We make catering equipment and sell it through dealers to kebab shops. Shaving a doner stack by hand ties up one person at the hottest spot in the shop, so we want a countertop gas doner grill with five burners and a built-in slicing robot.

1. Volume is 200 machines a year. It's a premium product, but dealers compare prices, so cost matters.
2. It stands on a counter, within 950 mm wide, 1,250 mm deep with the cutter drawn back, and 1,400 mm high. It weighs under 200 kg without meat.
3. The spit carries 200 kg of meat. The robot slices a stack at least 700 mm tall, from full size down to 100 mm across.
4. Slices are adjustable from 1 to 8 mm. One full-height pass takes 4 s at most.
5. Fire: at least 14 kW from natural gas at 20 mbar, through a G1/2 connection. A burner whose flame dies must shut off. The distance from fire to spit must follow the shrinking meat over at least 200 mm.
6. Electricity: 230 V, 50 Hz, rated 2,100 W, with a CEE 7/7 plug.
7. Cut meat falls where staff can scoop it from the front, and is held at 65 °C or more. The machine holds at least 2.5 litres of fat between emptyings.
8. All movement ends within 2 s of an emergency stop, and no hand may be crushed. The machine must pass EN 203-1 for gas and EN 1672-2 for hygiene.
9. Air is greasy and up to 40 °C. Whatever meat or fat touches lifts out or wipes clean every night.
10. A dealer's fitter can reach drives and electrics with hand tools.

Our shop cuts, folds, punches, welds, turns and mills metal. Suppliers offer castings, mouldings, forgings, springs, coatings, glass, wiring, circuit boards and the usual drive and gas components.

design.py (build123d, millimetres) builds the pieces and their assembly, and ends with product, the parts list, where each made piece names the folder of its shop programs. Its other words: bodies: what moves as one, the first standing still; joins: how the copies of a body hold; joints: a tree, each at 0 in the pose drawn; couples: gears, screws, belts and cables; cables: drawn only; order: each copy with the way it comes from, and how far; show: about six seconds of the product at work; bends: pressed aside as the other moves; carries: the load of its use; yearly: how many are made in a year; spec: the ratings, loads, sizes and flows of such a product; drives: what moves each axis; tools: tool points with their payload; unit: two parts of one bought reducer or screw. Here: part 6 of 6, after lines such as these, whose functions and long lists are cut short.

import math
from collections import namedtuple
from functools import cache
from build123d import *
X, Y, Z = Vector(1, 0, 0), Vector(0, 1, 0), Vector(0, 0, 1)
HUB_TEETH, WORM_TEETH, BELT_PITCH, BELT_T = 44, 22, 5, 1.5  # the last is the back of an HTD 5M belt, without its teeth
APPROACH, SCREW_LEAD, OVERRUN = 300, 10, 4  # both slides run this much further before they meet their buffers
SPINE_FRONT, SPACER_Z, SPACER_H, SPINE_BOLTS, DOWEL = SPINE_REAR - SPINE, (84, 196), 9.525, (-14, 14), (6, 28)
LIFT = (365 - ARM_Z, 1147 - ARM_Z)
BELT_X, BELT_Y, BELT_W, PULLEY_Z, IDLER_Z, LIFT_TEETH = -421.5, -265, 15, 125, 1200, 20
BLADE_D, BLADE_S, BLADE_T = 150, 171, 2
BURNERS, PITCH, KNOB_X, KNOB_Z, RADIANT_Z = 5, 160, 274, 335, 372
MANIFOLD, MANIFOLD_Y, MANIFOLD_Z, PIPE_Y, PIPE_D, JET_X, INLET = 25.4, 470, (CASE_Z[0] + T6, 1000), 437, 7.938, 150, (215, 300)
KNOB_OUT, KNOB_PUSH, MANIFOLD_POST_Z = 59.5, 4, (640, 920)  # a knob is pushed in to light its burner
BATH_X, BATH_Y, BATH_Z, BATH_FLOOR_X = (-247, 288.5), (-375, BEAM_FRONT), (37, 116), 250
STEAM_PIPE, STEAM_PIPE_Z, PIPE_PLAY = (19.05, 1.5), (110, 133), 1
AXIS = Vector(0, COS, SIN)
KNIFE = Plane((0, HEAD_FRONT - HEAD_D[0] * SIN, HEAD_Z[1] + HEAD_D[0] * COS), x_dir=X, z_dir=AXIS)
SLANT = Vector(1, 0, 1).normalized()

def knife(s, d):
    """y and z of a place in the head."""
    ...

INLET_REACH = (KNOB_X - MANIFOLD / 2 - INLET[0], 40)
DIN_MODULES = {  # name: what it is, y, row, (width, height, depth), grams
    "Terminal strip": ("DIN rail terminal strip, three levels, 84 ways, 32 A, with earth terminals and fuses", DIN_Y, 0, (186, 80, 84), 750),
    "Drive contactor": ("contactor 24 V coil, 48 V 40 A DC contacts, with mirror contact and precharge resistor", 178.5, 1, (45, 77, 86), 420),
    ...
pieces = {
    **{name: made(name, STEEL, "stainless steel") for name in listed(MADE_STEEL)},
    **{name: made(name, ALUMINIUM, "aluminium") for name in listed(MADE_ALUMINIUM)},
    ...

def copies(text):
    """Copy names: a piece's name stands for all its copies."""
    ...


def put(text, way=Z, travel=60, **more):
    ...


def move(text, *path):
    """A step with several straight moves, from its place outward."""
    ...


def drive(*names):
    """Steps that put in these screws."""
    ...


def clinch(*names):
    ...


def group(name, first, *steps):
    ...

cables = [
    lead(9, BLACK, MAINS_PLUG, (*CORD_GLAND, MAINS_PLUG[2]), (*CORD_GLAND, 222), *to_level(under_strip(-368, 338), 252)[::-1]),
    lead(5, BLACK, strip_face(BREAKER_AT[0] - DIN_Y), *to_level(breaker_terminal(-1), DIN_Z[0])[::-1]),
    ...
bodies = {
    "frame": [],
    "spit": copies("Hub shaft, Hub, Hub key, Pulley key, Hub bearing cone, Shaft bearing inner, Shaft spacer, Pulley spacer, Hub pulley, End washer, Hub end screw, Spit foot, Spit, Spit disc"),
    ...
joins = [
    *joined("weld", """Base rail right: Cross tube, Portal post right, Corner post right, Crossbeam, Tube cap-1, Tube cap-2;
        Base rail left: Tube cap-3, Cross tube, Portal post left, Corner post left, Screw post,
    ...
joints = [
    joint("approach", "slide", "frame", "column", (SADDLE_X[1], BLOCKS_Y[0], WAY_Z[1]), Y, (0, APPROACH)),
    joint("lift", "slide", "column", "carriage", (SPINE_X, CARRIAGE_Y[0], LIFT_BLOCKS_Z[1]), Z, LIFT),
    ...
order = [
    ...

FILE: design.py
    group("head", "Arm", put("Arm flange", Y), put("Head plate", X), put("Head floor", X), put("Arm grommet-1", Y, 10), put("Arm grommet-2", X, 10),
          move("Distance sensor", Y * -25, X * 80), put("Sensor nut", Y, 25),
          group("cartridge", "Spindle", put("Drive pin", AXIS, 8), group("cap", "Bearing cap", put("Spindle seal", AXIS, 10)), put("@cap", -AXIS),
                put("Spindle bearing outer-2, Spindle bearing inner-2", -AXIS, 45), put("Bearing spacer", -AXIS, 40), put("Spindle bearing outer-1, Spindle bearing inner-1", -AXIS, 30),
                put("Spindle collar", -AXIS, 20), *drive("Collar screw")),
          group("spindle", "Knife carrier", put("@cartridge", AXIS), put("Bearing cap screw", AXIS, 25),
                put("Knife coupling", -AXIS, 30), put("Knife motor, Knife rotor", -AXIS, 20), *drive("Knife motor screw"), put("Coupling screw", X, 50),
                group("guard", "Guard disc", put("Guard ring", AXIS, 30), *drive("Ring screw left", "Ring screw right"),
                      group("latch", "Ring latch", put("Latch pin", -AXIS, 12)), move("@latch", KNIFE.y_dir * 3, AXIS * -30), put("Latch washer", AXIS, 5), *drive("Latch screw")),
                put("@guard", AXIS, 30), *drive("Guard screw")),
          put("@spindle", AXIS, 180), *drive("Carrier screw"), put("Spindle lock, Spindle lock pin", -X, 40),
          group("hood", "Head hood", *clinch("Fan plate nut"), put("Fan plate", X, 10), *drive("Fan plate screw"), put("Head fan", -X, 100), *drive("Fan screw")),
          put("@hood", -Y, 170), *drive("Hood screw"), put("Chute", KNIFE.y_dir, 30), *drive("Chute screw"), move("Splash shield", X * 10, Y * -70, X * 60), *drive("Shield screw"),
          put("Blade", AXIS, 10), put("Blade screw", AXIS, 15)),
    put("@head", -Y, 120), *drive("Arm screw"),
    group("shell", "Column shell", put("Column head"), put("Column floor", -Z), *clinch("Panel nut right", "Panel nut left")), put("@shell", -Y, 170), put("Cover stay", X, 10),
    group("cover", "Column cover", put("Column cap"), put("Motor hood", Y), put("Tow bracket", X, 10)), move("@cover", Z * 45, Y * 50, Z * -45, Y * 170, X * -250),
    *drive("Column cap screw", "Stay screw", "Cover stay screw"), put("Safety bumper", Y, 10), put("Chain end-2", -Y, 50), *drive("Tow screw"),
    group("panel", "Control panel", put("Touchscreen", Y, 30), put("Stop collar, Stop mushroom", -Y, 20), put("Stop contacts", Y, 20), put("Start button", -Y, 30), put("Start nut", Y, 30)),
    put("@panel", -Y), *drive("Panel screw right", "Panel screw left"),

    group("rear wall", "Cabinet back", *clinch("Exit filter nut")), group("lid", "Cabinet top", *clinch("Earth nut"), *drive("Earth screw"), put("Earth lug nut-1", -Z, 6)),
    group("cabinet", "Cabinet body", *clinch("Front plug nut", "Side plug nut"), put("Plate standoff", -X, 20), put("Board standoff", Y, 20), put("Heat shield", -X, 30),
          put("@rear wall", Y), put("Cabinet floor", -Z), put("@lid"), put("Door frame", -X, 10), *drive("Front plug screw", "Side plug screw"),
          put("Chain end-1", -Z, 10), move("Fixed chain screw", Z * 30, X * -150), put("Cable gland", -Z, 12),
          move("Gland nut", Z * 20, Y * -30, X * -100), move("Loom grommet", Z * 10, X * -200), move("Trunk grommet", Z * 22, X * -150),
          move("Cabinet fan", Y * -30, X * -160), put("Filter housing-1, Filter mat-1", Y, 10), put("Filter housing-2, Filter mat-2", Y, 10),
          put("Fan filter screw", Y, 35), put("Exit filter screw", Y, 35)),
    put("@cabinet", Z), move("Cabinet screw", Z * 17, X * -220),
    group("electrics", "Mounting plate", put("Lift drive, Knife drive, Stepper drive", -X), *drive("Drive screw"), put("DIN rail", -X), *drive("DIN rail screw"),
          put("Breaker post", -X, 10), put(", ".join(DIN_MODULES), -X, 20), *drive("Supply screw"), put("Breaker rail", -X, 10), *drive("Breaker rail screw"), put("Circuit breaker", -X, 20)),
    put("@electrics", -X, 220), put("Mounting plate screw", -X, 220), move("Controller board", Y * 8, X * -130), move("Board screw", Y * 20, X * -130),
    put("Mains plug"), put("Door gasket", -X, 10),
    group("door", "Cabinet door", *clinch("Door earth nut"), *drive("Door earth screw"), put("Earth lug nut-2", X, 6), put("Breaker boot", -X, 10), *drive("Boot screw")),
    put("@door", -X), *drive("Door screw"),

    group("left cheek", "Cheek left", *[put(f"Radiant stud-{k + 1}", Y, 15) for k in range(BURNERS)], put("Back nut-1, Back nut-2, Back nut-3", -Y, 5)),
    group("right cheek", "Cheek right", *[put(f"Radiant stud-{k + 1}", Y, 15) for k in range(BURNERS, 2 * BURNERS)], put("Tap shield", Y)),
    group("knob box", "Knob box", put("Back nut-4, Back nut-5, Back nut-6", -Y, 5)), group("burner top", "Burner top", *clinch("Pivot nut")),
    group("liner", "Top liner", *clinch("Liner nut")),
    group("gas train", "Manifold", put("Manifold foot", -Z), put("Manifold cap"), put("Manifold post", Y), put("Gas inlet", -X), put("Gas tap, Tap plug, Tap stem", -Y, 12),
          put("Gas pipe", -X, 15), put("Gas jet", -X, 20), put("Jet nut", -X, 10)),
    group("left wing", "Wing left", put("Wing tab-1", -Y)), group("right wing", "Wing right", put("Wing tab-2", -Y)),
    group("burner", "Burner floor", put("Sill"), put("@left cheek"), put("@right cheek"), put("@knob box", X), put("@burner top"),
          put("Wire mesh", Y, 140), put("Radiant strip", Y, 140), put("Radiant plenum, Radiant plaque, Thermocouple", Y, 140), put("Radiant nut", Y, 140),
          put("@liner", Y, 120), *drive("Liner screw"), put("Liner rivet", Z, 8), put("@gas train", Y, 120), *drive("Manifold foot screw", "Tap screw"), put("Gas knob", -Y, 25),
          put("Upper wave washer", Z, 5), put("Lower wave washer", -Z, 5), put("@left wing", -Y), put("@right wing", -Y), *drive("Upper pivot screw", "Lower pivot screw"),
          put("Lock bracket", -Z), *drive("Lock screw"), put("Plunger body, Plunger pin", SLANT, 30), put("Plunger nut", -SLANT, 20)),
    move("@burner", Z * 20, Y * -200), *drive("Burner screw"),
    group("back", "Burner back", put("Heat baffle", -Y)), move("@back", Y * 15, Z * 920), *drive("Back screw", "Manifold post screw"),

    group("water pan", "Water pan", put("Heater bush, Drain nipple", -Z)), group("bath floor", "Bath floor", put("Bath foot nut", Z, 15), put("Bath foot", -Z, 12)),
    group("bath", "Bath case", *clinch("Bath nut", "Bath earth nut"), put("Bath side", X), put("@water pan", -Z, 90), put("Tray post", -Z, 90),
          *drive("Bath earth screw"), put("Earth lug nut-3", X, 6), put("Bath heater", -Z), *drive("Heater screw"),
          move("Thermostat, Thermostat spindle", Y * 40, Z * -80), *drive("Thermostat screw"), put("Bath dial, Dial cap", -Y, 25), put("Pilot lamp", -Y, 30),
          move("Lamp nut", Y * 40, Z * -80), move("Bath grommet", Y * -6, Z * -80), put("@bath floor", -Z, 30), *drive("Tray screw"),
          put("Drain cock, Drain lever"), put("Drain elbow", -Z, 12), group("hose", "Drain hose", put("Hose clip", -Y, 25)), put("@hose", Y, 35)),
    put("@bath", -Y, 900), *drive("Bath screw"), put("Beam floor", -Z, 35), *drive("Beam floor screw"), put("Beam hatch", Y, 30), *drive("Hatch screw"),
    group("tray", "Bath tray", put("Steam pipe", Z, 30), put("Perforated plate", Z, 70)), move("@tray", Z * (BATH_Z[1] - STEAM_PIPE_Z[0] + 1), Y * -360),
    group("spit", "Spit", put("Spit foot", -Z, 30), put("Spit disc", Z, 860)), put("@spit", Z, 20),
    put("Top clamp"), *drive("Clamp screw"), put("Top arm", -Y, 90), *drive("Arm set screw"), put("Top socket", Z, 90),
]

TOP, CUT_DEPTH = LIFT[1] - 70, 190
product = {
    "name": "Doner slicing robot with gas grill",
    "yearly": 200,
    "pieces": pieces,
    "bodies": bodies,
    "joins": joins,
    "joints": joints,
    "couples": [
        {"follows": "approach screw", "drive": "approach", "ratio": -360 / SCREW_LEAD, "between": ["Ball screw-1", "Ball nut-1"], "unit": True},
        {"follows": "worm wheel", "drive": "spit", "between": ["Worm pulley-1", "Hub pulley-1"], "belt": "Spit belt-1"},
        {"follows": "lift pulley", "drive": "lift", "ratio": 360 / (LIFT_TEETH * BELT_PITCH), "between": ["Lift pulley-1", "Belt grip-1"], "belt": "Lift belt-1"},
        {"follows": "idler", "drive": "lift pulley", "between": ["Idler wheel-1", "Lift pulley-1"], "belt": "Lift belt-1"},
    ],
    # Each spacer, with the two bolts and the dowel that pass through it, parts the bristles of its slot
    "bends": [[f"Slot brush-{2 * k + side}", copy] for k in range(len(SPACER_Z)) for side in (1, 2)
              for copy in (f"Spine spacer-{k + 1}", f"Spine dowel-{k + 1}", f"Spine bolt-{2 * k + 1}", f"Spine bolt-{2 * k + 2}")],
    "drives": [
        {"joint": "approach", "by": ["Approach motor-1", "Approach rotor-1"], "rated": 300, "peak": 600, "speed": 100},
        {"joint": "lift", "by": ["Lift servo-1", "Lift output-1"], "rated": 250, "peak": 750, "speed": 300, "brake": True},
        {"joint": "knife", "by": ["Knife motor-1", "Knife rotor-1"], "rated": 0.6, "peak": 1.5, "speed": 18000},
        {"joint": "spit", "by": ["Spit motor-1", "Worm wheel-1"], "rated": 25, "peak": 35, "speed": 36},
    ],
    "tools": [{"on": "Blade-1", "at": [0, *knife(BLADE_S + BLADE_T, 0)], "payload_kg": 3}],
    "cables": cables,
    "order": order,
    "show": [
        {"move": {f"push {k + 1}": KNOB_PUSH for k in range(BURNERS)}, "seconds": 0.2},
        {"move": {**{f"tap {k + 1}": 90 for k in range(BURNERS)}, "left wing": 60, "right wing": 60, "lift": TOP, "spit": 30}, "seconds": 1},
        {"move": {**{f"push {k + 1}": 0 for k in range(BURNERS)}, "approach": CUT_DEPTH, "knife": 1440, "spit": 45}, "seconds": 1.5},
        {"move": {"lift": LIFT[0], "approach": CUT_DEPTH + 40, "knife": 5040}, "seconds": 2.4, "steady": True},
        {"move": {"approach": CUT_DEPTH - 20, "spit": 65, "knife": 5760}, "seconds": 0.6},
        {"move": {"lift": TOP, "knife": 8640}, "seconds": 2.4},  # on the way up, when no slice hangs in its beam, the sensor reads the line of the next cut
    ],
    "carries": [{"on": ["Spit disc-1"], "newtons": 2000}],
    "spec": {
        "grams": 180000, "volts": 230, "watts": 2100, "mates": [["Gas inlet-1", "G1/2"]],
        # The temperatures are estimates; the burner's floor, back and top are no heaters, but panels warmed by the radiants
        "hot": {"Bath heater-1": 110, "Burner floor-1": 70, "Burner back-1": 110, "Burner top-1": 200, **dict.fromkeys(copies("Radiant plaque"), 850)},
        "flows": [{"of": "gas", "bar": 0.02, "in": [INLET[0], MANIFOLD_Y + INLET_REACH[1] - 3, INLET[1]], "out": [JET_X - 9, PIPE_Y, KNOB_Z],
                   "open": {"tap 1": 90}, "shut": {"tap 1": 0}, "bore": 1.2}],
    },
}
